**Background**

A regional fire and environment agency is tendering for an electric heavy-lift hexacopter. Crews send it over fires, spills and floods to film and to measure the air, and sometimes to carry other equipment. They bring it in a van and ready it for flight on site.

**Goals**

- Carry a 7 kg payload, with a take-off mass of at most 20 kg.
- Hover for at least 25 minutes with 7 kg and 60 minutes with 2 kg, landing with a tenth of the charge left.
- Come down under control after losing any one motor.
- Carry a stabilised camera that looks from the horizon to straight down, and an air and weather sensor. Both must come off for other payloads.
- One person readies it for flight, or packs it, without tools. No part may fit in a wrong place.

**Constraints**

- Opposite rotors stand 1,600 mm apart, to suit the agency's landing cradles.
- For transport, the body with all that stays on it fits a van bay of 750 x 750 mm, 650 mm high.
- Payloads are up to 250 mm tall. They use four M4 bolts at 155 x 38 mm, and take 12 V and data through M12 eight-pole plugs.
- The agency's chargers take six-cell, 22.2 V lithium packs.
- Touchdown at 1 m/s with full payload must do no damage.
- Body protection is IP43.
- Volume is 80 aircraft a year. The tender price is at most EUR 20,000 with camera and sensor, without packs.
- The maker is a small machining, sheet-metal and plastics shop. It can't laminate fibre composites, and an injection mould pays only above about 400 pieces a year.

---

**What seven kilograms asks of the rotors**

The brief leaves 20 - 7 = 13 kg for aircraft and packs, or 14.3 kg with about 1.3 kg of camera and sensor. That is the weight budget. Without carbon laminate I expect to miss it: my estimate is 14.8 kg with packs and cables, before any payload. So I size everything for 14.8 + 7 = 21.8 kg.

Six rotors on a 1,600 mm circle stand 800 mm from their neighbours. A 28 inch propeller spans 711 mm and leaves 89 mm between tips. A 30 inch one would leave 38 mm, which I judge too little for arms that sway.

In hover each rotor lifts 21.8 x 9.81 / 6 = 36 N. The chosen direct-drive motor gives 1.4 N m continuously and 2.3 N m at peak, which is about 65 N of thrust at 3,400 rpm. Torque goes with thrust, so hover takes 1.26 N m at about 2,520 rpm. That is 332 W a shaft, or 2,350 W from the packs at 85% efficiency.

If one motor fails, the opposite one is throttled back and four carry the aircraft at 1.26 x 6 / 4 = 1.9 N m. That is above the continuous rating and below the peak: enough to land if the motors bear the heat that long, not to go on.

**Packs against the weight limit**

Two six-cell packs suit the agency's chargers. In series they give 44.4 V and 53 A in hover. In parallel the current would be 106 A, with four times the loss in the same leads.

Two 30 Ah packs hold 1,332 Wh. Nine tenths of that at 2,350 W lasts about 30 minutes. Packs of 20 Ah would save about 1.7 kg and bring take-off close to 20 kg, but hover would fall to about 23 minutes. So far the two goals conflict, and I keep the flight time. The price of the series layout is that one failed pack stops all the rotors, so each pack reports its cells and temperature. Reports don't stop a fall: four half-size packs must form two strings behind diodes, either able to land the aircraft. That takes a new tray, and a plug pulled in each string isolates the motors.

**Arms that come off**

An arm with its pod reaches about 520 mm beyond its coupling, whose axis is 380 mm above the ground. Folded down it would hit the ground, folded up it would stand 900 mm high, and folded sideways it would leave the van bay. So the arms come off.

Each arm ends in a stepped spigot with lands of 33 and 38 mm. At full thrust the joint carries 65 N x 0.47 m = 31 N m. The lands, about 39 mm apart, take that as roughly 800 N each. A hand-turned M46 x 2 nut only holds the arm in, over four turns, and an O-ring drags on it against vibration. A split clamp would be simpler, but it would keep the arm in by friction alone and depend on how hard someone tightened it.

A key clocks each arm. The couplings of clockwise rotors are built in turned by 90 degrees, so an arm of the wrong hand can't go in upright. The electrical plug mates in the middle.

The arm is 40 x 0.8 mm 6061-T6 tube, rolled to its curve. Beyond the spigot the moment is 28 N m on a section modulus of 947 mm3, so 30 MPa. A weep hole there triples it to 90 MPa, against a yield of 240. As thrust comes and goes, that is 45 MPa either way about a mean of 45, where fatigue allows about 80.

**A skin around a metal frame**

One load-bearing shell would be lightest in carbon. In nylon it fails on stiffness: a 48 mm neck with a 2 mm wall, at about 1 GPa when moist, is some twenty times softer in bending than a 42 x 0.8 mm aluminium tube. So the body is a rotomoulded PA6 skin that keeps out rain, and an aluminium frame inside carries the load. Elastic sealant at necks and belly sleeves lets the nylon grow.

Each stub tube is bonded in a milled fitting between a floor plate and a battery tray. Full thrust puts 65 N x 0.67 m = 44 N m into the fitting. The plates are 69 mm apart, so each takes about 640 N in its plane. Both are 1.5 mm 7075-T6, laser cut, and six diagonal struts brace them. They are 288 mm across and pass the body's 292 mm mouth.

**Legs that spring**

Two hoops of 12 x 1 mm 42CrMo4 tube carry the skids. They are bent soft, then hardened and tempered to 44 HRC, because the touchdown energy has to go into bending them. I estimate 1,040 MPa at 1.3 m/s with full payload, against a yield of 1,250; this is to be tested. Rubber bushes in the clamps let the hoops bow without bending the frame. Four of the root fittings reach out over the clamps, and take the payload posts too.

**Pods, and where a mould pays**

Each pod is two PC-ABS halves bonded round the motor plate and the arm's end. That needs 480 of each half a year, enough for injection moulds. No other plastic part that we make passes 320 a year, so masts, caps, hatch ring and the camera's plastic parts are sintered in PA12. The dome is vacuum formed.

The pod's floor is an aluminium grille. It carries and cools the speed controller, and lets rain out.

**Camera and sensor**

The camera ball hangs on three direct-drive axes, which all pass close to its centre of mass.

- Pitch: 0.3 kg, 5 mm off balance, needs 0.015 N m of the motor's 0.05.
- Roll: about 0.45 kg, 5 mm off, needs 0.02 of 0.1 N m.
- Yaw: some 0.15 kg sits 50 mm behind the axis. With the aircraft leaning 20 degrees it needs 0.025 of 0.15 N m.

Four silicone dampers of 1.5 N/mm carry about 0.6 kg, so the gimbal bounces at 16 Hz. The rotors turn at 42 Hz in hover with the full payload, and at about 36 Hz with only camera and sensor aboard.

The sensor sits behind the camera in a louvred shield. Both hang from one slotted rack, which comes off with four screws and two M12 plugs.

**Wiring and faults**

A power board shares the supply among six arms, each with a 30 A fuse; full thrust takes about 22 A. The leads run inside the arms. The radio has a converter of its own, so a short in a payload's supply can't cut the link. With one string, pulling either battery plug isolates the motors.

**Building it and reaching it again**

Floor, fittings and stub tubes go into the shell first, then legs and struts, board, flight control and tray. The rack and arms follow, and packs, hatch and propellers come last. With the packs out, two screws free a cover over the electrics. Four screws drop a pod's grille with its controller, whose two plugs then pull out.

**Check against the brief**

- Payload of 7 kg: not shown yet. Hover takes 1.26 of 1.4 N m, but on estimated mass and thrust, and the second string adds weight. Thrust and motor heat must be measured, and the slotted rack's strength worked out, before release.
- Take-off mass of 20 kg: missed, 21.8 kg with the full payload. Within 20 kg it carries 5.2 kg. For full loads it must fly on 22 Ah, which saves 1.4 kg, and lose 0.4 kg of frame, besides what the second string adds: 2,065 W then gives 25 minutes. Where the frame can spare that is still to be found; floor and tray can't.
- 25 minutes with 7 kg: about 30 calculated at 21.8 kg, but barely more than 25 on 22 Ah at 20 kg, to be tested.
- 60 minutes with 2 kg: missed. At 16.8 kg hover takes about 1,590 W, which gives 45 minutes. With the frame 0.4 kg lighter, packs 3.6 kg heavier would reach 20 kg and give about 59, but they don't fit under the dome: will the agency accept 45?
- One motor lost: 1.9 N m is within the peak of 2.3, but the motor's maker must say for how long. The opposite rotor can't push down, so the heading can't be held both ways, and the flight controller must let it go. Control is to be tested.
- Camera from horizon to straight down: met, up to 20 degrees of lean. With a stop at 90 degrees down the view would fall short of straight down when the aircraft leans back, in braking or a tail wind, so pitch runs on to 110. Yaw stops at 150 degrees each way, so the aircraft must turn to look aft.
- Camera and sensor come off: met, once the rack is taken down.
- Readied by one person without tools: met, as long as the propellers travel on their arms. Each is held by four screws.
- No part in a wrong place: missed in part. Arms of the same hand can change places. They fly as well there, but the two blue ones may then no longer mark the nose. An arm of the wrong hand still goes in lying on its side, where it shows. A second key, at its own angle in each coupling, must stop both. Its six angles, between the stub's screws and the inserts' pins, are still to be worked out. The rack's four posts stand in a rectangle, so it also goes on back to front, with the camera at the tail: one post must move out of line. As drawn, a battery plug also goes in turned about, which reverses its pack: plug and inlet must be keyed. The two M12 payload plugs are alike and can be swapped, so both sockets are wired alike: 12 V takes two poles, CAN two, and video with control four, which makes eight. Only one payload at a time can send video. A propeller of the wrong hand can tip the aircraft at take-off, so two pins in each motor admit only its own hand. A wrong one stands 7 mm off on them, and its screws, which reach 6 mm into the motor, find no thread.
- Rotor spacing of 1,600 mm: met, 2 x 800 mm.
- Van bay: met, 674 x 656 x 565 mm.
- Payload height: met at rest, with 283 mm under the rack. How far the legs spring at touchdown is to be tested. Bolts and plugs: met, with M4 holes at 155 x 38 mm and two M12 eight-pole sockets.
- Chargers: met, each pack has six cells and 22.2 V.
- Touchdown at 1 m/s: to be tested. The weak spot is the floor and tray beside the struts' feet when one skid lands first; I estimate up to 420 of 500 MPa there at 1.3 m/s.
- IP43: to be tested on the closed body. The motors and pods are open and drain.
- Price: not costed, so EUR 20,000 isn't shown to suffice; a costing must precede the tender. The nylon skin, tube arms and sintered small parts serve it, as does having injection moulds only for the pods.
- 80 a year: the processes are chosen for it.

**One pack string, and arms that swap**

The model that follows doesn't have the second string, the second arm keys, the moved rack post, the keyed battery plugs or the lower weight. These hold up its release, as do the tests and strength sums still open above and the agency's answer on the 45 minutes.

design.py (build123d, millimetres) builds the pieces and their assembly, and ends with product, the parts list, where each made piece names the folder of its shop programs. Its other words: bodies: what moves as one, the first standing still; joins: how the copies of a body hold; joints: a tree, each at 0 in the pose drawn; after: joints that move first; holds_by: the pair that keeps a setting, or hand, or load; flexible: thin and springy; stops: copies that meet at the end of a range; springs: their two ends; cables: drawn only; order: each copy with the way it comes from, and how far; show: about six seconds of the product at work; in_place: wound, tied or threaded where it sits; carries: the load of its use; yearly: how many are made in a year; spec: the ratings, loads, sizes and flows of such a product; drives: what moves each axis; tools: tool points with their payload; balances: it walks, flies, swims or balances. Part 1 of 4:

FILE: design.py
"""Electric hexacopter of 1600 mm wheelbase, with a gimbal camera and an air sensor. The nose points to -y."""
import functools
from collections import namedtuple
from math import atan2, cos, degrees, radians, sin, sqrt, tan

from build123d import *


def sind(a): return sin(radians(a))
def cosd(a): return cos(radians(a))
def tand(a): return tan(radians(a))
def polar(r, a): return (r * cosd(a), r * sind(a))
def ring(r, count, start=0): return [polar(r, start + 360 * k / count) for k in range(count)]
def corners(x, y): return [(x, y), (-x, y), (-x, -y), (x, -y)]


Drill = namedtuple("Drill", "at along d depth kind pitch", defaults=("plain", None))  # kind: plain, tap, ream or sink
UP, DOWN = (0, 0, 1), (0, 0, -1)
ON_BASE = (Align.CENTER, Align.CENTER, Align.MIN)
CLEAR = {2.2: 2.5, 2.5: 2.9, 3: 3.4, 4: 4.5}  # clearance holes
PILOT = {2.2: 1.7, 2.9: 2.3}  # pilot holes of tapping screws
GLUE, BED = 0.2, 0.15  # bond line, on the diameter; bed of adhesive sealant against the body shell
SINK = 6.72  # countersink of ISO 10642 M3
M3_NUT = (5.5, 2.4)  # ISO 4032: flats, height

# ---- Layout
WHEELBASE, ARMS = 1600, 6
AXIS_Z, PROP_Z, CANT = 380, 524, 3  # arm roots, propeller hubs, inward lean of the rotors
AZIMUTHS = [360 // ARMS * k for k in range(ARMS)]
BLADE_ANGLES = [100, 147, 23, 88, 143, 28]

BELLY_Z, SEAM_Z, BODY_R, BILGE_R, SHOULDER_R, TUMBLEHOME = 335, 436, 190, 45, 5, 25
SHELL_WALL, MOUTH_R = 2, 146  # a skin, which carries no load
NECK_BORE, NECK_GAP = 44.2, 1  # bored necks, which end short of the sockets: the nylon floats on elastic sealant
STUB_END, STUB_D, STUB_NECK, STUB_FLARE, STUB_ROOT, STUB_BLEND = 311, 48, 288, 4, 150, 26
STUB_SCREW_S, ARM_SCREW_S, COLLAR_SCREW_ANGLES = 298, 355, (45, 135, 225, 315)
MAST_S, WHIP_S, BEACON_S, SADDLE_SCREW, LEAD_HOLE = 262, 271, 218, 9, 8
MAST_ARMS, HELIX_ARMS, SIDE_ARMS = (1, 5), (2, 4), (0, 3)
SADDLE_POST, POST_HOLE, HEAD_HOLE, NUT_BLOCK = 5.6, 7.4, 7, (29, 13, 13)  # nut block: length, width, height of its underside
PORTS, GLAND_THREAD = [(-80, -36), (-80, -57)], (12, 1.5)  # payload sockets in the belly
PORT_THREAD, PORT_HEX, PORT_NOSE, PORT_STUD, PORT_PLUG = (12, 1), (15, 3.5), 10, 8, (15, 40)  # M12 connector to IEC 61076-2-101
VENTS, VENT_D, FAN, FAN_HOLES = [(0, 110), (0, -110)], 36, (40, 10), corners(16, 16)  # inlet and outlet for a 40 mm fan
FILTER, FILTER_TAB, FILTER_PLAY = (40, 40, 1.5), (16, 12), 0.4  # a filter is drawn out of its holder by the tab, without a tool
HOLDER_WALL, HOLDER_BASE, HOLDER_LIP, HOLDER_INSERT = 1.8, 4.4, 1.2, (3, 4)
FINGER, FINGER_SLIT, FINGER_BUMP = (3, 14), 0.8, (3.6, 0.8)  # two springy fingers keep the filter in

PLATE, PLATE_R = 1.5, 144
BELLY_SLEEVE, SLEEVE_HOLE, SLEEVE_PAD = (8, 4.3, 3.5), 10, 14  # flush outside, they hold the floor clear of the thickest wall and take the screws' load
FLOOR_Z, INSIDE_Z, TRAY_Z = BELLY_Z + BELLY_SLEEVE[2], BELLY_Z + SHELL_WALL, 409
ROOT_S, ROOT_LENGTH, ROOT_D, ROOT_HEAD, ROOT_LEG, ROOT_FILLET, ROOT_SCREWS = 111, 30, 46, 14, 9, 4.5, (6, 24)
OUTRIGGER_WEB, OUTRIGGER_REACH, OUTRIGGER_T = (19.5, 22), 47, 4.5  # the four diagonal fittings stand on the leg clamps and carry the rack's posts
STRUT_APOTHEM, STRUT_SPAN, STRUT_SCREW, STRUT_BAR, STRUT_FOOT = 121, 128, 51, (3, 8), 9  # a diagonal strut in each bay braces floor and tray
STRUT_BAYS = {30: 1, 90: 1, 150: -1, 210: 1, 270: 1, 330: -1}  # azimuth: 1 if the strut rises anticlockwise; the side arms' roots hang from their neighbours
STUB_TUBE_D, TUBE_WALL = 42, 0.8
ROOT_PIN, ROOT_PIN_R = (3, 8), 18.5  # clocks each stub tube in its fitting
FLOOR_WINDOWS, FLOOR_WINDOW_D, FLOOR_EYE_D = corners(88, 44), 54, 104
STANDOFFS, CLINCH_D, STANDOFF_H, SPACER_H = corners(54, 31), 4.2, 8, 25
BOARD_APOTHEM, BOARD_T, BOARD_CORNER, BOARD_HOLE = 76, 1.6, 5, 3.2
ARM_PAD, ARM_WIRE, SUPPLY_PADS, SUPPLY_WIRE = (63, 3.6), 2.7, [(28, 13), (28, -13)], 4.4  # holes for the XT60 headers and the battery leads
HEADER, HEADER_S, HEADER_PLUG = (17, 15.5, 8.3), 61, (7, 14)  # XT60: body, its inner end, the plug's nose and grip
FUSE_PEG, FUSE_PEG_D = (64, 13), 2.4  # locates the holder of each arm's blade fuse
BOARD_Z = FLOOR_Z + STANDOFF_H
DECK_Z, DECK, DECK_WING, DECK_EYES, DECK_EYE_D = BOARD_Z + BOARD_T + SPACER_H, (122, 80), (46, 150), corners(33, 30), 12
PAD, PADS = (40, 30, 3), [(24, 0), (-24, 0), (0, 59), (0, -57)]  # 17 mm for plugs between the units, and the deck's screws lie free
CONTROLLER, RADIO, HUB = (95, 45, 26), (70, 38, 22), (50, 34, 14)
PACK, PACK_Y, PACK_PAD = (205, 90, 70), 45.5, (200, 176, 2)
TRAY_EYE, LID_T, LID_EAR, LID_SCREWS = (160, 164, 30), 1, 10, [(-46, 96), (46, -96)]  # the tray is a ring that stays in; a cover under the packs opens the electrics
DATA_PORT, DATA_BODY, DATA_MOUTH, DATA_SCREWS = (-122, 38), (10, 28, 16), (7.5, 13), [(0, 10), (0, -10)]  # USB-C to the flight controller, beside the packs
PACK_OUTLET, PACK_OUTLET_X = (12, 28, 8), 48  # where the leads leave a pack
PACK_STOP, PACK_STOPS, STOP_SCREWS = (7, 24, 16), corners(106.5, 68), [(0, 7), (0, -7)]
STRAP_X, STRAP_W, STRAP_T = 28, 20, 1.5
INLETS, INLET_BODY, INLET_SCREW, INLET_FLANGE, INLET_POLE = [(121, 36), (121, -36)], (16, 34), 23.5, 4, 8.5
TRAY_TOP = TRAY_Z + PLATE
PACK_Z = TRAY_TOP + LID_T + PACK_PAD[2]

# ---- Hatch, dome, hinge and catch; heights from the seam, but CATCH_Z from the floor
HATCH_R, HATCH_DROP, HATCH_WALL, SEAM_GAP = 182.5, 70.7, 1.8, 1
DOME_SEAT, DOME_TILT, DOME_H, DOME_WALL, DOME_LIP = 99, 6, 101, 1, 6
DOME_A = sqrt(HATCH_R ** 2 - DOME_SEAT ** 2)
DOME_R = (DOME_A ** 2 + DOME_H ** 2) / (2 * DOME_H)
DOME_PLACE = Pos(0, 0, -HATCH_DROP) * Rot(-DOME_TILT, 0, 0) * Pos(0, 0, DOME_SEAT)
GASKET, GASKET_LIP, GASKET_SHUT = (146.5, 155), 1.2, 5.8  # a lip seal, 7.5 high when free; about 7 N shut it
HINGE_Y, KNUCKLE_R, KNUCKLE_W, HINGE_W, HINGE_PIN, HATCH_OPENS = -170.5, 3.5, 34, 50, 3, 87
DRAG_RING, DRAG_GAP = (3, 2), 1.5  # two squeezed O-rings brake the hinge with about 0.2 N m, so that wind doesn't shut the hatch
LEAF_T, LEAF_REACH, LEAF_SCREWS, STOP_ANGLE = 2.5, 15, [(10, -160), (-10, -160)], 30
SEAL_WASHER, SEAL_SQUEEZE = (6, 3, 1), 0.2  # under the leaf's screws
STAY_EYE, STAY_LUG, STAY_LOOP = (141, 10), 6, (111.5, 94.5)
CATCH_Z, CATCH_TRAVEL, SLIDER, SLIDER_EYE, SLIDER_NOSE, BUTTON_D, BOOT_HOLE = 420, 4, (20, 5), (14, 13.5), 158, 6, 16
CATCH_BACK, SPRING_Y, SLIDER_Y, STOP_PIN_Y, CATCH_WINDOW, BUTTON_Y = 98, 101, 116, 126, (15, 131, 149), 180
STRIKER_Y, STRIKER, STRIKER_ARM, HOOK, HOOK_RAMP, CATCH_SCREWS = 136, (10, 6), (30, 8), 3, 25, [(18, 120), (-18, 120)]
SPRING_D, SPRING_WIRE, SPRING_COILS, SPRING_FREE = 5, 0.5, 9, 20

# ---- Arm coupling; places along the arm from the body's centre
SOCKET_IN, SOCKET_SEAT, SOCKET_FACE, SOCKET_COLLAR = 277, 283, 329, 2
PILOT_D, LAND_D, PILOT_PLAY, PILOT_LENGTH, CONTACT_D = 33, 38, 0.12, 44, 28  # the spigot bears at its nose and at its root; hard anodising takes 0.05 of the play
NOSE_LAND, RELIEF, LAND_S, STEP_S = 2, 0.3, 318, 303  # a short land leads, and the waist behind it lets a tilted arm right itself
SOCKET_WAIST, SEAL_LEAD = (35.4, 284.5, 293), (0.6, 20)  # diameter, from, to; depth and angle of the mouth's lead-in
INSERT_SEAT, INSERT_NECK, INSERT_FLANGE, INSERT_PIN, INSERT_PIN_S, INSERT_PIN_R = 279, 24, (31, 1.5), (2, 6), (281, 290), (11.5, 10)  # each insert stops on a shoulder and is clocked by a pin
CODING = 90  # the couplings of clockwise rotors are built in turned by this, so that no arm goes upright into a socket of the other hand
UNION_THREAD, FLANGE_D, FLANGE_T = (46, 2), 43.6, 3  # four turns of an unbroken, hard anodised thread
NUT_D, NUT_LENGTH, NUT_LIP, NUT_RELIEF, NUT_FLUTES, FLUTE_D, FLUTE_DEPTH = 52, 21.5, 3, 3, 24, 4, 0.8
ORING, ORING_S, ORING_GROOVE = (35, 1.5), 323, (35.6, 2.1)  # on the root land: it passes nothing but the lead-in of a plain bore
LOCK_RING, LOCK_S, LOCK_GROOVE, LOCK_BORE = (43, 2), 319.5, (43.4, 3), (46.8, 7.5)  # an O-ring's drag keeps the nut from shaking loose
KEY_S, KEY_D, KEY_LENGTH, KEY_SLOT = 298, 4, 8, (4.2, 17)  # the socket's key lies behind the seal, and enters the spigot's nose before the contacts meet
ARM_START, SPIGOT_END, SPIGOT_BORE_D, SPIGOT_TAIL_BORE, SCREW_BAND = 336, 366, 33, 35.8, 8  # the tail is hollowed but for a band under the screws

ARM_D, ARM_BEND_S, ARM_BEND_R, ARM_RISE, ARM_TAIL = 40, 400, 600, 24, 90
POD_TOP_R, POD_R, POD_H, POD_WALL, POD_EYE_R, POD_BLEND, POD_DROP = 48, 52.5, 64, 1.6, 40, 6, 12
POD_PLUG, POD_BORE, BULKHEAD_HOLE, POD_RIB, POD_KEY = 28, 35, 11, (3, 1.4), (3, 2.5)
POD_PIN, POD_PIN_AT = 4, 11  # a cross pin, flush and painted over, clocks the pod and keeps it on the tube
DRAIN_D, DRAIN_AT, WEEP_D, WEEP_S = 4, 24, 2.5, 368  # under the arm: a drain before the bulkhead and a weep hole at the lowest point
POD_LUG, LUG_SCREW = (10, 2, 32), 37  # width, thickness, radius of its tip
GRILLE, GRILLE_BAR, GRILLE_HUB = 37, 2, 4.5  # the cover is a grille: radius of its openings, bars, land round the screws
PLATE_Z, MOTOR_PLATE_R, MOTOR_PLATE_T, MOTOR_PCD = -27, 49.5, 3, 36
SPIDER_EYE, SPIDER_HUB, SPIDER_RIM, SPIDER_SPOKE, SPIDER_BOSS, SPIDER_TONGUE = 24, 45, 4, 10, 13, 9  # the motor plate is a spider, whose windows pass the motor's plug
COVER_T, COVER_SPACER, ESC, ESC_SCREW = 1, 35, (32, 52, 14), 20
ESC_PLUG, ESC_NOSE, PLUG_POLE, SIGNAL_POLE, SERVICE_LOOP = (10, 24, 8), 6, 7.2, 10.2, 10.5  # motor and supply plug into opposite sides of the controller
COVER_Z, COVER_SCREWS, MOTOR_SCREWS = PLATE_Z - COVER_SPACER - COVER_T, ring(28, 4, 45), ring(MOTOR_PCD / 2, 4, 45)
MOTOR_D, MOTOR_H, MOTOR_HUB_H, MOTOR_SHAFT, MOTOR_BEARING, MOTOR_BEARING_Z = 87, 27, 31, 12, (21, 5), (2, 15)
MOTOR_Z = PLATE_Z + MOTOR_PLATE_T
PROP_HUB_D, PROP_HUB_T, PROP_BORE, PROP_SCREWS, CLAMP_D, CLAMP_T = 34, 10, 10, ring(10, 4, 45), 28, 2
HAND_PIN, HAND_PIN_DEPTH, HAND_PINS = (2, 12), 5, {1: [(0, 12.5), (0, -12.5)], -1: [(0, 8), (0, -8)]}  # every motor is drilled for both hands, and its two pins admit only its own propeller
# radius, chord, pitch angle, thickness, sweep
BLADE = [(12, 24, 0, 8, 0), (30, 29, 9, 8, 0), (55, 46, 21, 7, 5), (85, 64, 22, 6, 11), (120, 68, 18, 5.5, 12), (165, 63, 13.5, 4.6, 10),
         (210, 55, 10.5, 4, 7), (255, 46, 8.6, 3.2, 4), (300, 37, 7.3, 2.5, 2), (335, 29, 6.5, 1.9, 0), (350, 23, 6.3, 1.6, -1), (355.5, 13, 6, 1.2, -2)]
AEROFOIL = [(-0.5, 0.06), (-0.25, 0.4), (0.05, 0.66), (0.3, 0.6), (0.45, 0.33), (0.5, 0), (0.44, -0.24), (0.25, -0.34), (0, -0.3), (-0.25, -0.2), (-0.5, -0.06)]

# ---- Antennas; heights from the arm root's axis
MAST_D, MAST_FOOT, MAST_TOP, CAP_D, CAP_SKIRT, CAP_H, CAP_WALL = 32, 31, 103, 82, 7, 18, 1.6
BOSS_D, BOSS_TOP, BOSS_FLARE, BOSS_EDGE, HELIX_D, HELIX_H = 28, 40, 4, 1.5, 25, 56
SMA, SMA_LENGTH, JACK_BODY, JACK_FLANGE = (6.35, 0.7), 7, (9, 10), (11.5, 3)  # SMA jack, 1/4-36 thread
WHIP_LENGTH, GNSS, CAP_ANGLES = 202, (60, 9), (60, 180, 300)
MAST_WALL, CAP_RIM = 1.5, 8
GNSS_SCREWS, GNSS_GRIP = [(0, 12.5), (0, -12.5)], 3
FOOT_D, FOOT_TOP, FOOT_SPIGOT, BEACON_STUD = 16, 37.5, (8, 4), (6, 1, 6)

HOOP_Y, HOOP_Z, HOOP_D, HOOP_WALL, HOOP_FLAT, HOOP_BENDS = 102, 320, 12, 1, 104, ((60, 27), (346, 52))
SKID_Z, SKID_D, SKID_WALL, SKID_LENGTH, SLEEVE_D, SLEEVE_BORE, SLEEVE_LENGTH = 11, 12, 1.5, 650, 22, 11, 205
TEE_BALL, TEE_D, TEE_H, TEE_SEAT, TEE_SCREW = 20, 18, 36, 10, 26
CLAMP_X, CLAMP_SIZE, CLAMP_SCREW, CAP_T = 94, (14, 34), 12, 12
CLAMP_BORE, BUSH_D, BUSH_FLANGE = 16, 16.5, (19, 1.5)  # each clamp squeezes a rubber bush, in which the hoop bows without bending the frame
POST_OFFSET, BLOCK_SIZE = 23, (14, 45)  # the block reaches inward to carry the rack's post beside the cap
LEG_ANGLE = sum(a for _, a in HOOP_BENDS)
KNEE_X = HOOP_FLAT + HOOP_BENDS[0][0] * sind(HOOP_BENDS[0][1]) + HOOP_BENDS[1][0] * (sind(LEG_ANGLE) - sind(HOOP_BENDS[0][1]))
KNEE_Z = HOOP_Z - HOOP_BENDS[0][0] * (1 - cosd(HOOP_BENDS[0][1])) - HOOP_BENDS[1][0] * (cosd(HOOP_BENDS[0][1]) - cosd(LEG_ANGLE))
SHIN = (KNEE_Z - SKID_Z) / sind(LEG_ANGLE) - TEE_SEAT
SKID_X = KNEE_X + (KNEE_Z - SKID_Z) / tand(LEG_ANGLE)

# ---- Payload rack and sensor
RACK_Z, RACK_T, RACK_W, RACK_FRONT, RACK_BACK, TONGUE_W, TONGUE_Y = 283, 2, 208, -99, 143, 136, -128
POST_D, POSTS, POST_FLATS, POST_TAP = 10, corners(CLAMP_X, HOOP_Y - POST_OFFSET), (8, 6), 12
POST_H = HOOP_Z - RACK_Z - RACK_T
PAYLOAD_HOLES, KEY_HOLE = corners(77.5, 19), 6  # M4 bolts for payload rails at 155 mm centres; holes for the key of the leg clamps
SENSOR_Y, SENSOR_R, SENSOR_NECK_R, SENSOR_NECK_H, SENSOR_DRUM_H, SENSOR_WALL = 115, 86, 37, 58, 57, 1.5
LOUVRES, LOUVRE_PITCH, PILLARS, SENSOR_SCREWS, SENSOR_GLAND = 3, 16, ring(70, 3, 90), corners(23, 23), (-56, 0)
DISH_Z, DISH_H = -SENSOR_NECK_H - SENSOR_DRUM_H - LOUVRES * LOUVRE_PITCH - 2, 13
SNIFFER, SNIFFER_SCREWS = (76, 60, 80), [(28, 0), (-28, 0)]

# ---- Gimbal; sizes from the ball's centre
BALL_AT, BALL_R, BALL_WALL, BAND_X, CHEEK_X, LOOKS_DOWN, ROLL_TILT = (0, -75, 146), 52, 2, 34, 45, 20, 25
YAW_MOTOR, ROLL_MOTOR, PITCH_MOTOR, GIMBAL_SCREWS, GIMBAL_GRIP, SHAFT_BORE = (42, 24), (36, 18), (36, 13), ring(12, 4, 45), 4, 8
HUB_PILOT, HUB_SEAT, HUB_SLOT = (12, 1.5), 12.1, 12.7  # a boss centres each face of the gimbal's joints in a reamed seat; the fork's slots are left as sintered
YAW_RANGE, ROLL_RANGE, PITCH_RANGE = 150, 85, 110  # pitch passes straight down by 20, for an aircraft that leans back
OVERRUN, STOP_R, STOP_PIN = 5, 8, 2  # in each motor a pin meets the end of its groove just past the range
FORK_T, FORK_H, FORK_BACK, FORK_KNEE, FORK_EYE_R = 6, 26, 55, (30, 28), 20
YAW_ARM_Z, YAW_ARM_T, YAW_HUB_H = 75, 9, 12
FORK_X, ROLL_FACE = CHEEK_X + PITCH_MOTOR[1], FORK_BACK + FORK_T + ROLL_MOTOR[1]
DAMPER_X, DAMPER_ROWS, DAMPER, DAMPER_HUB = 49, (54, -36), (16, 14), 4.5  # the rows lie evenly before and behind the gimbal's centre of mass
DAMPERS, HANGERS, HANGER_H = [(side * DAMPER_X, y) for y in DAMPER_ROWS for side in (1, -1)], corners(32, 46), 40
CRADLE_W, CRADLE_ENDS, CRADLE_EYE, FLOAT_BRIDGE, GIMBAL_BOX, BOX_SCREWS = 116, (62, -52), (76, 72), 64, (44, 62, 18), [(0, 26), (0, -26)]
CRADLE_Z = RACK_Z - HANGER_H - PLATE
FLOAT_Z = CRADLE_Z + PLATE + DAMPER[1]
IDLER_BEARING, IDLER_FLANGE, IDLER_GAP = (8, 16, 5), (30, 4), 1.5  # bearing 688, whose outer ring floats by the gap and takes up the scatter of fork and ball
CHEEK_SCREWS, ZOOM_SCREW, ZOOM_BLOCK = corners(16, 27.7), 22, (36, 54, 36)
LENS_SEAT, LENS_HOLE, BEZEL_D, BEZEL_LIP, BEZEL_H, WINDOW, WINDOW_Z = 47.5, 38, 42, 1.5, 11, (28, 2), 5


# ---- Places
def radial(s):
    """On an arm's root axis, s from the centre: z outward, y up."""
    return Plane(origin=(s, 0, 0), x_dir=(0, 1, 0), z_dir=(1, 0, 0)).location


def facing(at, way):
    """A screw's seat, its head toward way."""
    return Plane(origin=at, z_dir=way).location


def spot(place, x=0, y=0, z=0):
    return list((place * Pos(x, y, z)).position)


def heading(place, x=0, y=0, z=0):
    return list((place * Pos(x, y, z)).position - place.position)


def stub_radius(s):
    return STUB_D / 2 + max(STUB_NECK - s, 0) * tand(STUB_FLARE)


FLIP = Rot(180, 0, 0)
ROOTS = [Rot(0, 0, a) * Pos(0, 0, AXIS_Z) for a in AZIMUTHS]
ARM_BEND = Pos(ARM_BEND_S, 0, ARM_BEND_R)
AXES = [root * radial(0) for root in ROOTS]
COUPLINGS = [axis * Rot(0, 0, CODING * (k % 2)) for k, axis in enumerate(AXES)]
ARM_END = ARM_BEND * Rot(0, -ARM_RISE, 0) * Pos(0, 0, -ARM_BEND_R) * radial(ARM_TAIL)
POD_PLACE = Pos(WHEELBASE / 2, 0, PROP_Z - AXIS_Z) * Rot(0, -CANT, 0) * Pos(0, 0, -POD_DROP)
PODS = [root * POD_PLACE for root in ROOTS]
ROTORS = [pod * Pos(0, 0, MOTOR_Z) * Rot(0, 0, blade - a) for pod, blade, a in zip(PODS, BLADE_ANGLES, AZIMUTHS)]
MASTS, BOSSES = ([ROOTS[k] * Pos(MAST_S, 0, 0) for k in arms] for arms in (MAST_ARMS, HELIX_ARMS))
HELICES = [boss * Pos(0, 0, BOSS_TOP + JACK_FLANGE[1]) for boss in BOSSES]
WHIPS = [ROOTS[k] * Pos(WHIP_S, 0, -stub_radius(WHIP_S - JACK_FLANGE[0] / 2) - JACK_FLANGE[1]) * FLIP for k in SIDE_ARMS]
BEACONS = [ROOTS[k] * Pos(BEACON_S, 0, 0) for k in SIDE_ARMS]
ROOT_HOLES = [polar(ROOT_S + s, a) for a in AZIMUTHS for s in ROOT_SCREWS]
DIAGONAL_ARMS, BLOCK_SCREWS = [k for k in range(ARMS) if k not in SIDE_ARMS], corners(CLAMP_X, HOOP_Y)
FITTINGS = [root * Pos(ROOT_S + ROOT_LENGTH / 2, 0, 0) * Rot(0, 0, 180 * (k in (2, 5))) * radial(-ROOT_LENGTH / 2) for k, root in enumerate(ROOTS)]  # two are turned round, so that each outrigger lies over a clamp
STRUT_H = TRAY_Z - FLOOR_Z - PLATE
STRUT_SLOPE = degrees(atan2(STRUT_H, STRUT_SPAN))
BAYS = [Rot(0, 0, a) * Pos(STRUT_APOTHEM, 0, TRAY_Z - STRUT_H / 2) * Rot(0, 0, 90 * hand) for a, hand in STRUT_BAYS.items()]
STRUT_LIE = Rot(0, -STRUT_SLOPE, 0) * Rot(90, 0, 0)
STRUT_FEET, STRUT_HEADS = ([tuple(spot(bay, end * STRUT_SCREW)[:2]) for bay in BAYS] for end in (-1, 1))
BELLY_HOLES = ROOT_HOLES + STRUT_FEET + POSTS + BLOCK_SCREWS
VENT_PLACES = [Pos(x, y, BELLY_Z - BED) * Rot(0, 0, 180 * (y > 0)) * FLIP for x, y in VENTS]  # z points down, and y the way a filter is drawn out
HOLDER_SCREWS = FAN_HOLES[2:]  # the two that a driver reaches through the shell's mouth
VENT_HOLES = [tuple(spot(vent, u, v)[:2]) for vent in VENT_PLACES for u, v in HOLDER_SCREWS]
BOOT = facing((0, BODY_R - BILGE_R + BILGE_R / cosd(TUMBLEHOME) - (CATCH_Z - AXIS_Z) * tand(TUMBLEHOME), CATCH_Z), (0, cosd(TUMBLEHOME), sind(TUMBLEHOME)))
CLAMPS = [Pos(x, y, HOOP_Z) * Rot(0, 0, 0 if y > 0 else 180) for x, y in BLOCK_SCREWS]
TEES = [Pos(x, y, SKID_Z) * Rot(0, 0, 0 if x > 0 else 180) * Rot(0, LEG_ANGLE - 90, 0) for x, y in corners(SKID_X, HOOP_Y)]
SKID_ENDS = [facing((x, y, SKID_Z), (0, -y, 0)) for x, y in corners(SKID_X, SKID_LENGTH / 2)]
SEAM, SENSOR = Pos(0, 0, SEAM_Z), Pos(0, SENSOR_Y, RACK_Z)
HINGE = Plane(origin=(0, HINGE_Y, KNUCKLE_R), x_dir=(0, 1, 0), z_dir=(1, 0, 0))
BALL = Pos(*BALL_AT)
MOUNT = Pos(*BALL_AT[:2], 0)
FORK, CAMERA = BALL * Rot(ROLL_TILT, 0, 0), BALL * Rot(LOOKS_DOWN, 0, 0)
YAW_PLACE = MOUNT * Pos(0, 0, FLOAT_Z) * FLIP
ROLL_PLACE = FORK * Pos(0, ROLL_FACE, 0) * Rot(90, 0, 0)
PITCH_PLACE, IDLER_PLACE = (FORK * Rot(0, 90 * side, 0) * Pos(0, 0, FORK_X) * FLIP for side in (1, -1))
CHEEKS = [CAMERA * Rot(0, 90 * side, 0) * Rot(0, 0, 90) for side in (1, -1)]
BEZEL = CAMERA * Pos(0, -LENS_SEAT - BEZEL_LIP, 0) * Rot(-90, 0, 0)


# ---- Features that many pieces share
def section(points):
    """A closed half section of (radius, height) points, to revolve."""
    with BuildSketch(Plane.XZ) as sketch:
        with BuildLine():
            Polyline(*points, close=True)
        make_face()
    return sketch.sketch


def drill(holes):
    if holes:
        add([Solid.make_cylinder(h.d / 2, h.depth, Plane(origin=h.at, z_dir=h.along)) for h in holes], mode=Mode.SUBTRACT)
    for h in holes:
        if h.kind == "sink":
            add(Solid.make_cone(SINK / 2, 0, SINK / 2, Plane(origin=h.at, z_dir=h.along)), mode=Mode.SUBTRACT)


def holes_down(points, z, d, depth, kind="plain"):
    return [Drill((x, y, z), DOWN, d, depth, kind) for x, y in points]


def holes_up(points, z, d, depth, kind="plain"):
    return [Drill((x, y, z), UP, d, depth, kind) for x, y in points]


def holes_round(z, r, d, depth, kind="plain", angles=COLLAR_SCREW_ANGLES):
    return [Drill((*polar(r, a), z), (*polar(-1, a), 0), d, depth, kind) for a in angles]


def moved(place, holes):
    return [h._replace(at=tuple(spot(place, *h.at)), along=tuple(heading(place, *h.along))) for h in holes]


def circles(points, d):
    with Locations(*points):
        Circle(d / 2, mode=Mode.SUBTRACT)


def windows(points, width, height, r):
    with Locations(*points):
        RectangleRounded(width, height, r, mode=Mode.SUBTRACT)


def tube(outside, inside, length):
    with BuildPart() as piece:
        with BuildSketch():
            Circle(outside / 2)
            Circle(inside / 2, mode=Mode.SUBTRACT)
        extrude(amount=length)
    return piece.part


def turned(points, holes=()):
    with BuildPart() as piece:
        revolve(section(points), Axis.Z)
        drill(holes)
    return piece.part


# ---- Body
SHELL_END = STUB_END - NECK_GAP


def shell_skin(inset=0, reach=SHELL_END):
    """The body with its six stubs, from the arm roots' plane; inset gives the inner face."""
    bilge, top = BODY_R - BILGE_R, SEAM_Z - AXIS_Z - inset
    flank = (bilge + (BILGE_R - inset) * cosd(TUMBLEHOME), (BILGE_R - inset) * sind(TUMBLEHOME))
    shoulder = (flank[0] - (top - flank[1]) * tand(TUMBLEHOME), top)
    with BuildPart() as skin:
        with BuildSketch(Plane.XZ) as outline:
            with BuildLine():
                CenterArc((bilge, 0), BILGE_R - inset, -90, 90 + TUMBLEHOME)
                Polyline(flank, shoulder, (0, top), (0, inset - BILGE_R), (bilge, inset - BILGE_R))
            make_face()
            fillet(outline.vertices().group_by(Axis.Y)[-1].sort_by(Axis.X)[-1], SHOULDER_R - inset)
        revolve(axis=Axis.Z)
        skin.part = skin.part.rotate(Axis.Z, 180 / ARMS)
        stub = turned([(0, STUB_ROOT), *[(stub_radius(s) - inset, s) for s in (STUB_ROOT, STUB_NECK, reach)], (0, reach)])
        with PolarLocations(0, ARMS):
            add(stub.moved(radial(0)))
        cones = [f for f in skin.faces().filter_by(GeomType.CONE) if abs(f.center().Z) < 35 and f.bounding_box().size.Z > STUB_D]
        fillet([e for f in cones for e in f.edges() if all(Vector(p.X, p.Y).length < BODY_R + 5 for p in (e @ 0, e @ 1))], STUB_BLEND + inset)
    return skin.part


def shell_holes():
    belly, inside = BELLY_Z - AXIS_Z, SHELL_WALL + 1
    holes = holes_up(BELLY_HOLES, belly, SLEEVE_HOLE, inside) + holes_up(PORTS, belly, GLAND_THREAD[0] + 0.2, inside)
    holes += holes_up(VENTS, belly, VENT_D, inside) + holes_up(VENT_HOLES, belly, CLEAR[3], inside)
    holes += holes_down(LEAF_SCREWS, SEAM_Z - AXIS_Z, CLEAR[3], inside)
    holes += moved(Pos(0, 0, -AXIS_Z) * BOOT, holes_down([(0, 0)], 0, BOOT_HOLE, inside))
    for k, a in enumerate(AZIMUTHS):
        on_stub = moved(radial(0), holes_down([(0, 0)], SHELL_END, NECK_BORE, 28) + holes_round(STUB_SCREW_S, STUB_D / 2, HEAD_HOLE, inside))
        if k in SIDE_ARMS:
            on_stub.append(Drill((BEACON_S, 0, stub_radius(BEACON_S) + 0.5), DOWN, FOOT_SPIGOT[0] + GLUE, inside + 1))
            on_stub.append(Drill((WHIP_S, 0, -stub_radius(WHIP_S) - 0.5), UP, JACK_BODY[0] + GLUE, inside + 1))
        else:
            on_stub += holes_down([(MAST_S, 0)], stub_radius(MAST_S) + 0.5, LEAD_HOLE, inside + 0.5)
            on_stub += [Drill((s, 0, stub_radius(s) + 0.5), DOWN, POST_HOLE, inside + 0.5) for s in (MAST_S - SADDLE_SCREW, MAST_S + SADDLE_SCREW)]
        holes += moved(Rot(0, 0, a), on_stub)
    return holes


def make_body_shell():
    with BuildPart() as shell:
        add(shell_skin())
        add(shell_skin(SHELL_WALL, STUB_END + 1), mode=Mode.SUBTRACT)
        with Locations((0, 0, SEAM_Z - AXIS_Z)):
            Cylinder(MOUTH_R, 4 * SHELL_WALL, mode=Mode.SUBTRACT)
        drill(shell_holes())
    return shell.part


FLOOR_HOLES = holes_down(STANDOFFS, PLATE, CLINCH_D, PLATE, "ream")


def make_floor_plate():
    with BuildPart() as plate:
        with BuildSketch():
            Circle(PLATE_R)
            circles([(0, 0)], FLOOR_EYE_D)
            circles(FLOOR_WINDOWS, FLOOR_WINDOW_D)
            windows(VENTS, FAN[0] + 4, FAN[0] + 4, 5)
            circles(BELLY_HOLES, CLEAR[4])
        extrude(amount=PLATE)
        drill(FLOOR_HOLES)
    return plate.part


ROOT_UP, ROOT_DOWN = TRAY_Z - AXIS_Z, AXIS_Z - FLOOR_Z - PLATE
ROOT_TAPS = [Drill((0, y, s), (0, -1 if y > 0 else 1, 0), 4, depth, "tap") for y, depth in ((ROOT_UP, 9), (-ROOT_DOWN, 10)) for s in ROOT_SCREWS]
ROOT_PIN_HOLES = holes_round(ROOT_LENGTH / 2, ROOT_D / 2, ROOT_PIN[0] + GLUE / 4, 4, angles=[0, 180])
OUTRIGGER_HOLES = [h for k in (0, 1) for h in moved(FITTINGS[k + 1].inverse(), holes_up([BLOCK_SCREWS[k], POSTS[k]], FLOOR_Z + PLATE, CLEAR[4], OUTRIGGER_T))]


def root_outline(outrigger):
    with BuildSketch() as outline:
        Circle(ROOT_D / 2)
        Rectangle(ROOT_HEAD, ROOT_UP, align=(Align.CENTER, Align.MIN))
        Rectangle(ROOT_LEG, ROOT_DOWN, align=(Align.CENTER, Align.MAX))
        if outrigger:
            (inner, outer), top = OUTRIGGER_WEB, OUTRIGGER_T - ROOT_DOWN
            Polygon((-inner, 0), (-outer, 0), (-outer, top), (-OUTRIGGER_REACH, top), (-OUTRIGGER_REACH, -ROOT_DOWN), (-inner, -ROOT_DOWN), align=None)
            fillet([v for v in outline.vertices() if (Vector(v) - Vector(-outer, top)).length < 0.1], ROOT_FILLET)
        fillet([v for v in outline.vertices() if abs(v.Y) > 1 and Vector(v).length < ROOT_D / 2 + 0.1], ROOT_FILLET)
    return outline.sketch


def root_fitting(outrigger):
    with BuildPart() as fitting:
        extrude(root_outline(outrigger), ROOT_LENGTH)
        drill(holes_up([(0, 0)], 0, STUB_TUBE_D + GLUE, ROOT_LENGTH) + ROOT_TAPS + [h._replace(d=3.3, depth=h.depth + 2) for h in ROOT_TAPS])
        drill(ROOT_PIN_HOLES + OUTRIGGER_HOLES if outrigger else ROOT_PIN_HOLES[:1])
    return fitting.part


def make_root_fitting():
    return root_fitting(True)


def make_side_fitting():
    return root_fitting(False)


STRUT_TAPS = moved(STRUT_LIE.inverse(), holes_up([(-STRUT_SCREW, 0)], -STRUT_H / 2, 4, 10, "tap") + holes_down([(STRUT_SCREW, 0)], STRUT_H / 2, 4, 10, "tap"))


def strut_outline():
    """The bar lies along x, and aims at the two fittings between which it stands; a wedge at each end takes the screw."""
    edge, toe, heel = STRUT_BAR[0] / 2 / cosd(STRUT_SLOPE), STRUT_SCREW + STRUT_FOOT / 2, STRUT_SCREW - STRUT_FOOT / 2
    end = [(toe, toe * tand(STRUT_SLOPE) - edge), (toe, STRUT_H / 2), (heel, STRUT_H / 2), (heel, heel * tand(STRUT_SLOPE) + edge)]
    with BuildSketch() as outline:
        Polygon(*end, *[(-x, -y) for x, y in end], align=None, rotation=-STRUT_SLOPE)
        fillet(outline.vertices().sort_by_distance((0, 0, 0))[:2], ROOT_FILLET)
    return outline.sketch


def make_frame_strut():
    with BuildPart() as strut:
        extrude(strut_outline(), STRUT_BAR[1] / 2, both=True)
        drill(STRUT_TAPS)
    return strut.part


STUB_TUBE_HOLES = (holes_round(STUB_SCREW_S - ROOT_S, STUB_TUBE_D / 2, CLEAR[2.5], 2) + holes_round(MAST_S - ROOT_S, STUB_TUBE_D / 2, LEAD_HOLE, 2, angles=[90])
                   + [h for side in (1, -1) for h in holes_round(MAST_S + side * SADDLE_SCREW - ROOT_S, STUB_TUBE_D / 2, CLEAR[3], 2, angles=[90])]
                   + holes_round(WHIP_S - ROOT_S, STUB_TUBE_D / 2, JACK_BODY[0] + 2, 2, angles=[270]) + ROOT_PIN_HOLES[:1])


def make_stub_tube():
    with BuildPart() as liner:
        add(tube(STUB_TUBE_D, STUB_TUBE_D - 2 * TUBE_WALL, STUB_END - ROOT_S))
        drill(STUB_TUBE_HOLES)
    return liner.part


def make_neck_bond():
    """Elastic sealant, injected through the screws' holes before the screws go in, seals a stub's neck on its tube and lets the nylon grow."""
    inner, bore, outer = STUB_TUBE_D / 2 + 0.02, NECK_BORE / 2 - 0.02, STUB_D / 2
    with BuildPart() as bond:
        revolve(section([(inner, STUB_NECK), (bore, STUB_NECK), (bore, SHELL_END), (outer, SHELL_END), (outer, STUB_END), (inner, STUB_END)]), Axis.Z)
        with BuildPart():
            with Locations(*seats_round(Location(), STUB_SCREW_S, inner - 1)):
                Cylinder(HEAD_HOLE / 2 - 0.02, 5, align=ON_BASE)
            add(tube(STUB_D, 2 * inner + 0.4, STUB_END), mode=Mode.INTERSECT)
        drill(holes_round(STUB_SCREW_S, outer, CAP_HEADS[2.5][0] + 0.1, 4))
    return bond.part


def make_sleeve_bond():
    """The same sealant beds each sleeve in its wide hole and fills up to the floor plate."""
    inner, hole, top = BELLY_SLEEVE[0] / 2 + 0.02, SLEEVE_HOLE / 2 - 0.02, BELLY_SLEEVE[2]
    return turned([(inner, 0), (hole, 0), (hole, SHELL_WALL), (SLEEVE_PAD / 2, SHELL_WALL), (SLEEVE_PAD / 2, top), (inner, top)])


def make_filter_holder():
    """Bonded under the belly; two screws from inside hold it and the fan."""
    slot, lip, (bump, rise) = FILTER[0] + FILTER_PLAY, HOLDER_BASE + FILTER[2] + FILTER_PLAY, FINGER_BUMP
    back, shoulder = -slot / 2, FILTER[1] / 2 + FILTER_PLAY / 2
    mouth, fingers = shoulder + bump, [side * (VENT_D - FINGER[0]) / 2 for side in (1, -1)]
    with BuildPart() as holder:
        with BuildSketch():
            with Locations((0, (mouth + back - HOLDER_WALL) / 2)):
                RectangleRounded(slot + 2 * HOLDER_WALL, mouth - back + HOLDER_WALL, 2)
            circles([(0, 0)], VENT_D)
        extrude(amount=lip + HOLDER_LIP)
        with Locations((0, back, HOLDER_BASE)):
            Box(slot, 2 * slot, lip - HOLDER_BASE, align=(Align.CENTER, Align.MIN, Align.MIN), mode=Mode.SUBTRACT)
        with BuildSketch(Plane.XY.offset(lip)):
            Rectangle(VENT_D - 2 * FINGER[0], slot, align=(Align.CENTER, Align.MIN))
            with Locations(*[(side * (VENT_D + FINGER_SLIT) / 2, mouth) for side in (1, -1)]):
                Rectangle(FINGER_SLIT, 2 * FINGER[1])
        extrude(amount=HOLDER_LIP, mode=Mode.SUBTRACT)
        with BuildSketch(*[Plane.YZ.offset(x) for x in fingers]):
            Polygon((shoulder, lip), (shoulder + rise, lip - rise), (shoulder + 1.5 * rise, lip - rise), (mouth, lip), align=None)
        extrude(amount=FINGER[0] / 2, both=True)
        drill(holes_up(HOLDER_SCREWS, 0, HOLDER_INSERT[0] + 1, HOLDER_BASE))
    return holder.part


def make_power_board():
    with BuildPart() as board:
        with BuildSketch() as outline:
            RegularPolygon(BOARD_APOTHEM, ARMS, major_radius=False, rotation=180 / ARMS)
            fillet(outline.vertices(), BOARD_CORNER)
            circles(STANDOFFS, BOARD_HOLE)
            circles(SUPPLY_PADS, SUPPLY_WIRE)
            circles([tuple(spot(Rot(0, 0, a), ARM_PAD[0], side * ARM_PAD[1])) for a in AZIMUTHS for side in (1, -1)], ARM_WIRE)
            circles([tuple(spot(Rot(0, 0, a), *FUSE_PEG)) for a in AZIMUTHS], FUSE_PEG_D)
        extrude(amount=BOARD_T)
    return board.part


def make_avionics_deck():
    with BuildPart() as deck:
        with BuildSketch():
            RectangleRounded(*DECK, 8)
            RectangleRounded(*DECK_WING, 8)
            circles(STANDOFFS, CLEAR[3])
            circles(DECK_EYES, DECK_EYE_D)
            windows([(0, side * y) for side in (1, -1) for y in (30, PADS[2][1] - 1)], 26, 16, 4)
        extrude(amount=PLATE)
    return deck.part


def make_foam_pad():
    with BuildPart() as pad:
        with BuildSketch():
            RectangleRounded(*PAD[:2], 3)
        extrude(amount=PAD[2])
    return pad.part


INLET_SCREWS = [(x, y + side * INLET_SCREW) for x, y in INLETS for side in (1, -1)]
TRAY_NUTS, STRAP_Y = INLET_SCREWS + CATCH_SCREWS + LID_SCREWS, PACK_Y + PACK[1] / 2
TRAY_HOLES = holes_down(TRAY_NUTS, PLATE, CLINCH_D, PLATE, "ream")


def make_battery_tray():
    with BuildPart() as tray:
        with BuildSketch():
            Circle(PLATE_R)
            windows([(0, 0)], *TRAY_EYE)
            circles(ROOT_HOLES + STRUT_HEADS, CLEAR[4])
            windows(corners(STRAP_X, STRAP_Y + STRAP_T / 2), STRAP_W + 3, 4, 1.5)
            windows([(x + INLET_BODY[0], y) for x, y in INLETS], 3 * INLET_BODY[0] + 0.4, INLET_BODY[1] + 0.4, 1)  # open to the rim: the inlets are slid in on their leads
            windows([(0, PLATE_R)], CATCH_WINDOW[0], 2 * (PLATE_R - CATCH_WINDOW[1]), 2)
            circles([(x + u, y + v) for x, y in PACK_STOPS for u, v in STOP_SCREWS] + [(DATA_PORT[0] + u, DATA_PORT[1] + v) for u, v in DATA_SCREWS], CLEAR[3])
            windows([DATA_PORT], *DATA_MOUTH, 3)
            windows([(0, -118)], 56, 26, 8)
            windows([(-120, -36)], 20, 34, 8)
        extrude(amount=PLATE)
        drill(TRAY_HOLES)
    return tray.part


def make_service_cover():
    with BuildPart() as cover:
        with BuildSketch():
            RectangleRounded(*PACK_PAD[:2], 10)
            with Locations(*[(x, y - LID_EAR / 2 * y / abs(y)) for x, y in LID_SCREWS]):
                SlotCenterToCenter(LID_EAR, LID_EAR, rotation=90)
            circles(LID_SCREWS, CLEAR[3])
        extrude(amount=LID_T)
    return cover.part


def make_pack_stop():
    """Stands at a pack's end, which lies toward -x."""
    with BuildPart() as stop:
        Box(*PACK_STOP, align=ON_BASE)
        chamfer(stop.edges().group_by(Axis.Z)[-1].sort_by(Axis.X)[0], 2)
        drill(holes_up(STOP_SCREWS, 0, PILOT[2.9], 13))
    return stop.part


def make_pack_pad():
    with BuildPart() as pad:
        with BuildSketch():
            RectangleRounded(*PACK_PAD[:2], 10)
        extrude(amount=PACK_PAD[2])
    return pad.part


# ---- Hatch
def make_hatch_gasket():
    (inner, outer), tip = GASKET, GASKET_SHUT + 0.3
    return turned([(inner, 0), (outer, 0), (outer, 1), (inner + 1.6 * GASKET_LIP, 1), (outer - 0.5, tip - GASKET_LIP), (outer - 1.2, tip), (inner, 1)])


def dome_ball(inset):
    with BuildPart() as ball:
        with Locations((0, 0, DOME_H - DOME_R)):
            Sphere(DOME_R - inset, rotation=(0, 90, 0))
    return ball.part


def make_dome():
    with BuildPart() as dome:
        add(dome_ball(0))
        add(dome_ball(DOME_WALL), mode=Mode.SUBTRACT)
        split(bisect_by=Plane.XY)
    return dome.part


PIN_EYE = Drill((HINGE_W / 2, HINGE_Y, KNUCKLE_R), (-1, 0, 0), HINGE_PIN + 0.2, HINGE_W)


def make_hatch():
    def dome_r(z): return sqrt((DOME_R - DOME_WALL - GLUE) ** 2 - (z + DOME_R - DOME_H) ** 2)
    def skirt_r(z): return sqrt((HATCH_R - HATCH_WALL / 2) ** 2 - (z + HATCH_DROP) ** 2)
    catch_face = CATCH_Z - SEAM_Z - SLIDER[1] / 2 - 0.1
    lean = 180 - STOP_ANGLE - HATCH_OPENS
    with BuildPart() as hatch:
        with Locations((0, 0, -HATCH_DROP)):
            Sphere(HATCH_R, rotation=(0, 0, 45))
        split(bisect_by=Plane.XY.offset(SEAM_GAP))
        split(bisect_by=Plane(DOME_PLACE).offset(-GLUE), keep=Keep.BOTTOM)
        # hinge lugs, and the bridge that meets the leaf's stop
        with BuildSketch(HINGE):
            Circle(KNUCKLE_R)
            Polygon((0, SEAM_GAP - KNUCKLE_R), (12, SEAM_GAP - KNUCKLE_R), (12, 8), polar(6.5, lean), (0, 0), align=None)
        extrude(amount=HINGE_W / 2, both=True)
        with Locations((0, 0, -HATCH_DROP)):
            Sphere(HATCH_R - HATCH_WALL, rotation=(0, 0, 45), mode=Mode.SUBTRACT)
        # sealing flange with a rib that backs the gasket, and the ledge and lip that take the dome
        add(turned([(MOUTH_R - 2, GASKET_SHUT), (skirt_r(GASKET_SHUT), GASKET_SHUT), (skirt_r(GASKET_SHUT + 4), GASKET_SHUT + 4), (skirt_r(GASKET_SHUT + 4) - 2.5, GASKET_SHUT + 2), (MOUTH_R - 2, GASKET_SHUT + 2)]))
        add(turned([(GASKET[0] + 0.5, GASKET_SHUT + 1), (GASKET[1] - 0.5, GASKET_SHUT + 1), (GASKET[1] - 2, GASKET_SHUT + 4.8), (GASKET[0] + 2, GASKET_SHUT + 4.8)]))
        lip = [(dome_r(0) - 2.5, -2), (DOME_A, -2), (DOME_A - 1, -GLUE), (dome_r(-GLUE), -GLUE), (dome_r(DOME_LIP), DOME_LIP), (dome_r(DOME_LIP) - 1.8, DOME_LIP), (dome_r(0) - 2.5, 0)]
        add(turned(lip).moved(DOME_PLACE))
        with BuildSketch(HINGE):
            reach, knuckle = LEAF_REACH + 0.5, KNUCKLE_R + 0.4  # the flange runs on unbroken over the leaf
            Polygon((-10, -10), (reach, -10), (reach, GASKET_SHUT - KNUCKLE_R), (knuckle, GASKET_SHUT - KNUCKLE_R), (knuckle, knuckle), (-10, knuckle), align=None)
        extrude(amount=KNUCKLE_W / 2 + DRAG_GAP, both=True, mode=Mode.SUBTRACT)
        # striker with a ramped hook, on an arm that fans out into the skirt
        back, top, tip = STRIKER_Y + STRIKER[1], GASKET_SHUT + STRIKER_ARM[1], catch_face - 1.2 - (HOOK + 0.3) / tand(HOOK_RAMP)
        with BuildSketch(Plane.YZ):
            Polygon((STRIKER_Y, top), (STRIKER_Y, catch_face), (STRIKER_Y - HOOK, catch_face), (STRIKER_Y - HOOK, catch_face - 1.2), (STRIKER_Y + 0.3, tip), (back, tip), (back, top), align=None)
        extrude(amount=STRIKER[0] / 2, both=True)
        with BuildPart():
            revolve(section([(STRIKER_Y - 1, GASKET_SHUT), (skirt_r(GASKET_SHUT), GASKET_SHUT), (skirt_r(top - 3.2), top - 3.2), (159.5, top - 2), (159.5, top), (STRIKER_Y - 1, top)]), Axis.Z)
            with BuildSketch():
                Polygon(*[(side * w / 2, y) for side in (1, -1) for w, y in [(STRIKER[0], STRIKER_Y), (STRIKER_ARM[0], 155), (STRIKER_ARM[0], 170)][::side]], align=None)
            extrude(amount=top + 1, mode=Mode.INTERSECT)
        # gusseted eyes for the two stay cords
        with BuildSketch(Plane.XZ):
            Polygon((STAY_EYE[0] - 4.5, GASKET_SHUT), (skirt_r(GASKET_SHUT), GASKET_SHUT), (skirt_r(20), 20), (STAY_EYE[0] - 4.5, STAY_EYE[1] + 4.5), align=None)
            circles([STAY_EYE], 3)
            mirror(about=Plane.YZ)
        extrude(amount=STAY_LUG / 2, both=True)
        drill([PIN_EYE])
    return hatch.part


def make_hinge_leaf():
    stop = polar(5.5, 180 - STOP_ANGLE)
    with BuildPart() as leaf:
        with BuildSketch(HINGE):
            Circle(KNUCKLE_R)
            Polygon(stop, (stop[0], -KNUCKLE_R), (LEAF_REACH, -KNUCKLE_R), (LEAF_REACH, LEAF_T - KNUCKLE_R), (0, LEAF_T - KNUCKLE_R), (0, 0), align=None)
        extrude(amount=KNUCKLE_W / 2, both=True)
        drill([PIN_EYE] + holes_up(LEAF_SCREWS, 0, CLEAR[3], LEAF_T))
    return leaf.part


CATCH_H, CATCH_EAR, CATCH_PIN = CATCH_Z - TRAY_TOP + 6, 4, 14

def make_catch_base():
    axis = CATCH_Z - TRAY_TOP
    with BuildPart() as base:
        with Locations((0, (CATCH_BACK + SLIDER_NOSE) / 2, 0)):
            Box(SLIDER[0] + 6, SLIDER_NOSE - CATCH_BACK, CATCH_H, align=ON_BASE)
        fillet(base.edges().filter_by(Axis.Z), 2)
        with BuildSketch():
            with Locations((0, CATCH_SCREWS[0][1])):
                SlotCenterToCenter(2 * CATCH_SCREWS[0][0], 10)
            circles(CATCH_SCREWS, CLEAR[3])
        extrude(amount=CATCH_EAR)
        with Locations((0, SLIDER_Y - CATCH_TRAVEL - 0.5, axis)):
            Box(SLIDER[0] + 0.5, 60, SLIDER[1] + 0.5, align=(Align.CENTER, Align.MIN, Align.CENTER), mode=Mode.SUBTRACT)
        with Locations((0, CATCH_WINDOW[1], 0)):  # the hook dips through here, and the guide runs on past it
            Box(CATCH_WINDOW[0], CATCH_WINDOW[2] - CATCH_WINDOW[1], CATCH_H, align=(Align.CENTER, Align.MIN, Align.MIN), mode=Mode.SUBTRACT)
        drill([Drill((0, SPRING_Y, axis), (0, 1, 0), SPRING_D + 0.5, SLIDER_Y - SPRING_Y - 1), Drill((0, STOP_PIN_Y, CATCH_H), DOWN, 3 + GLUE, CATCH_PIN),
               Drill((0, CATCH_WINDOW[2], axis), (0, 1, 0), BUTTON_D + 0.5, SLIDER_NOSE - CATCH_WINDOW[2])])
    return base.part


def make_catch_slider():
    edge, nose = STRIKER_Y - 0.5, SLIDER_NOSE
    with BuildPart() as slider:
        with BuildSketch():
            with Locations((0, (SLIDER_Y + nose) / 2)):
                RectangleRounded(SLIDER[0], nose - SLIDER_Y, 1)
            with Locations((0, STOP_PIN_Y + CATCH_TRAVEL / 2)):
                Rectangle(3.6, 3 + CATCH_TRAVEL, mode=Mode.SUBTRACT)
        extrude(amount=SLIDER[1] / 2, both=True)
        with BuildSketch(Plane.YZ):
            Polygon((edge, -3), (edge + SLIDER_EYE[1], -3), (edge + SLIDER_EYE[1], 3), (edge - 2 * tand(HOOK_RAMP), 3), (edge, 1), align=None)
        extrude(amount=SLIDER_EYE[0] / 2, both=True, mode=Mode.SUBTRACT)
        r = BUTTON_D / 2
        add(turned([(0, nose - 3), (r - 1, nose - 3), (r, nose), (r, BUTTON_Y - 1), (r - 1, BUTTON_Y), (0, BUTTON_Y)]).rotate(Axis.X, -90))
    return slider.part


def make_catch_spring():
    return tube(SPRING_D, SPRING_D - 2 * SPRING_WIRE, SLIDER_Y - SPRING_Y)


# ---- Arm coupling; z is the place along the arm
SOCKET_TAIL_D, THREAD_CHAMFER = STUB_TUBE_D - 2 * TUBE_WALL - GLUE, 0.7 * UNION_THREAD[1]
SOCKET_TAIL = [(SOCKET_TAIL_D / 2 - 0.5, SOCKET_IN), (SOCKET_TAIL_D / 2, SOCKET_IN + 0.5), (SOCKET_TAIL_D / 2, STUB_END), (STUB_D / 2, STUB_END)]
SOCKET_NOSE = [(UNION_THREAD[0] / 2 - THREAD_CHAMFER, SOCKET_FACE), (UNION_THREAD[0] / 2, SOCKET_FACE - THREAD_CHAMFER), (UNION_THREAD[0] / 2, STUB_END + SOCKET_COLLAR), (STUB_D / 2, STUB_END + SOCKET_COLLAR)]
SOCKET_BORE = [(LAND_D / 2 + SEAL_LEAD[0], SOCKET_FACE), (LAND_D / 2, SOCKET_FACE - SEAL_LEAD[0] / tand(SEAL_LEAD[1])), (LAND_D / 2, STEP_S + LAND_D - PILOT_D), (PILOT_D / 2, STEP_S), (PILOT_D / 2, SOCKET_SEAT),
               (CONTACT_D / 2, SOCKET_SEAT), (CONTACT_D / 2, INSERT_SEAT), (INSERT_NECK / 2 + 1, INSERT_SEAT), (INSERT_NECK / 2 + 1, SOCKET_IN)]
SOCKET_HOLES = holes_round(STUB_SCREW_S, SOCKET_TAIL_D / 2, 2.5, 3.8, "tap") + holes_round(INSERT_PIN_S[0], SOCKET_TAIL_D / 2, INSERT_PIN[0] + GLUE / 4, 6.5, angles=[270])
SOCKET_HOLES += holes_round(KEY_S, SOCKET_TAIL_D / 2, KEY_D + GLUE / 4, 4, "ream", [90])
KEY_R = SOCKET_TAIL_D / 2 - KEY_LENGTH - 0.1


def band(outside, inside, start, end):
    add(tube(outside, inside, end - start).moved(Pos(0, 0, start)), mode=Mode.SUBTRACT)


def make_arm_socket():
    with BuildPart() as socket:
        revolve(section(SOCKET_TAIL + SOCKET_NOSE[::-1] + SOCKET_BORE), Axis.Z)
        band(STUB_D, LOCK_GROOVE[0], LOCK_S - LOCK_GROOVE[1] / 2, LOCK_S + LOCK_GROOVE[1] / 2)
        band(STUB_D, *SOCKET_WAIST)
        drill(SOCKET_HOLES)
    return socket.part


SPIGOT_TIP, SPIGOT_R, LAND_R, SPIGOT_TAIL_R = SOCKET_FACE - PILOT_LENGTH, (PILOT_D - PILOT_PLAY) / 2, (LAND_D - PILOT_PLAY) / 2, (ARM_D - 2 * TUBE_WALL - GLUE) / 2
SPIGOT_NOSE = [(SPIGOT_R - 0.6, SPIGOT_TIP), (SPIGOT_R, SPIGOT_TIP + 2), (SPIGOT_R, SPIGOT_TIP + 2 + NOSE_LAND), (SPIGOT_R - RELIEF, SPIGOT_TIP + 4 + NOSE_LAND),
               (SPIGOT_R - RELIEF, LAND_S - 6), (LAND_R, LAND_S), (LAND_R, SOCKET_FACE), (FLANGE_D / 2, SOCKET_FACE)]
SPIGOT_TAIL = [(SPIGOT_TAIL_R - 0.3, SPIGOT_END), (SPIGOT_TAIL_R, SPIGOT_END - 0.5), (SPIGOT_TAIL_R, ARM_START), (ARM_D / 2, ARM_START), (ARM_D / 2, SOCKET_FACE + FLANGE_T), (FLANGE_D / 2, SOCKET_FACE + FLANGE_T)]
SPIGOT_BORE = [(SPIGOT_TAIL_BORE / 2, SPIGOT_END), (SPIGOT_TAIL_BORE / 2, ARM_SCREW_S + SCREW_BAND / 2 + 1), (SPIGOT_BORE_D / 2, ARM_SCREW_S + SCREW_BAND / 2), (SPIGOT_BORE_D / 2, LAND_S),
               (CONTACT_D / 2, LAND_S - 6), (CONTACT_D / 2, SPIGOT_TIP)]
SPIGOT_HOLLOW = (SOCKET_FACE + FLANGE_T, ARM_SCREW_S - SCREW_BAND / 2)
SPIGOT_HOLES = holes_round(ARM_SCREW_S, SPIGOT_TAIL_R, 2.5, 3.5, "tap") + holes_round(INSERT_PIN_S[1], SPIGOT_R, INSERT_PIN[0] + GLUE / 4, 3, angles=[270])


def make_arm_spigot():
    with BuildPart() as spigot:
        revolve(section(SPIGOT_NOSE + SPIGOT_TAIL[::-1] + SPIGOT_BORE), Axis.Z)
        band(LAND_D, ORING_GROOVE[0], ORING_S - ORING_GROOVE[1] / 2, ORING_S + ORING_GROOVE[1] / 2)
        band(SPIGOT_TAIL_BORE, CONTACT_D, *SPIGOT_HOLLOW)
        with BuildSketch(Plane.XZ):
            with Locations((0, SPIGOT_TIP)):
                SlotOverall(2 * KEY_SLOT[1], KEY_SLOT[0], rotation=90)
        extrude(amount=-PILOT_D, mode=Mode.SUBTRACT)
        drill(SPIGOT_HOLES)
    return spigot.part


NUT_BACK = SOCKET_FACE + FLANGE_T + NUT_LIP
NUT_MOUTH, NUT_EYE_D, NUT_RELIEF_D = NUT_BACK - NUT_LENGTH, ARM_D + 0.6, UNION_THREAD[0] + 0.4
NUT_OUTSIDE = [(NUT_D / 2 - 1, NUT_MOUTH), (NUT_D / 2, NUT_MOUTH + 1), (NUT_D / 2, NUT_BACK - 1), (NUT_D / 2 - 1, NUT_BACK)]
NUT_ENTRY = [(LOCK_BORE[0] / 2 + 0.4, NUT_MOUTH), (LOCK_BORE[0] / 2, NUT_MOUTH + 1), (LOCK_BORE[0] / 2, NUT_MOUTH + LOCK_BORE[1])]
FLUTES, FLUTE_LENGTH = ring(NUT_D / 2 - FLUTE_DEPTH + FLUTE_D / 2, NUT_FLUTES), 16


def make_union_nut():
    seat, r = NUT_BACK - NUT_LIP, UNION_THREAD[0] / 2
    with BuildPart() as nut:
        revolve(section(NUT_OUTSIDE + [(NUT_EYE_D / 2, NUT_BACK), (NUT_EYE_D / 2, seat), (NUT_RELIEF_D / 2, seat), (NUT_RELIEF_D / 2, seat - NUT_RELIEF), (r, seat - NUT_RELIEF), (r, NUT_ENTRY[2][1])] + NUT_ENTRY[::-1]), Axis.Z)
        drill(holes_down(FLUTES, NUT_BACK, FLUTE_D, FLUTE_LENGTH))
    return nut.part


# ---- Arm and pod
POD_PIN_HOLE = holes_round(-POD_PIN_AT, ARM_D / 2, POD_PIN + GLUE / 4, ARM_D, angles=[0])
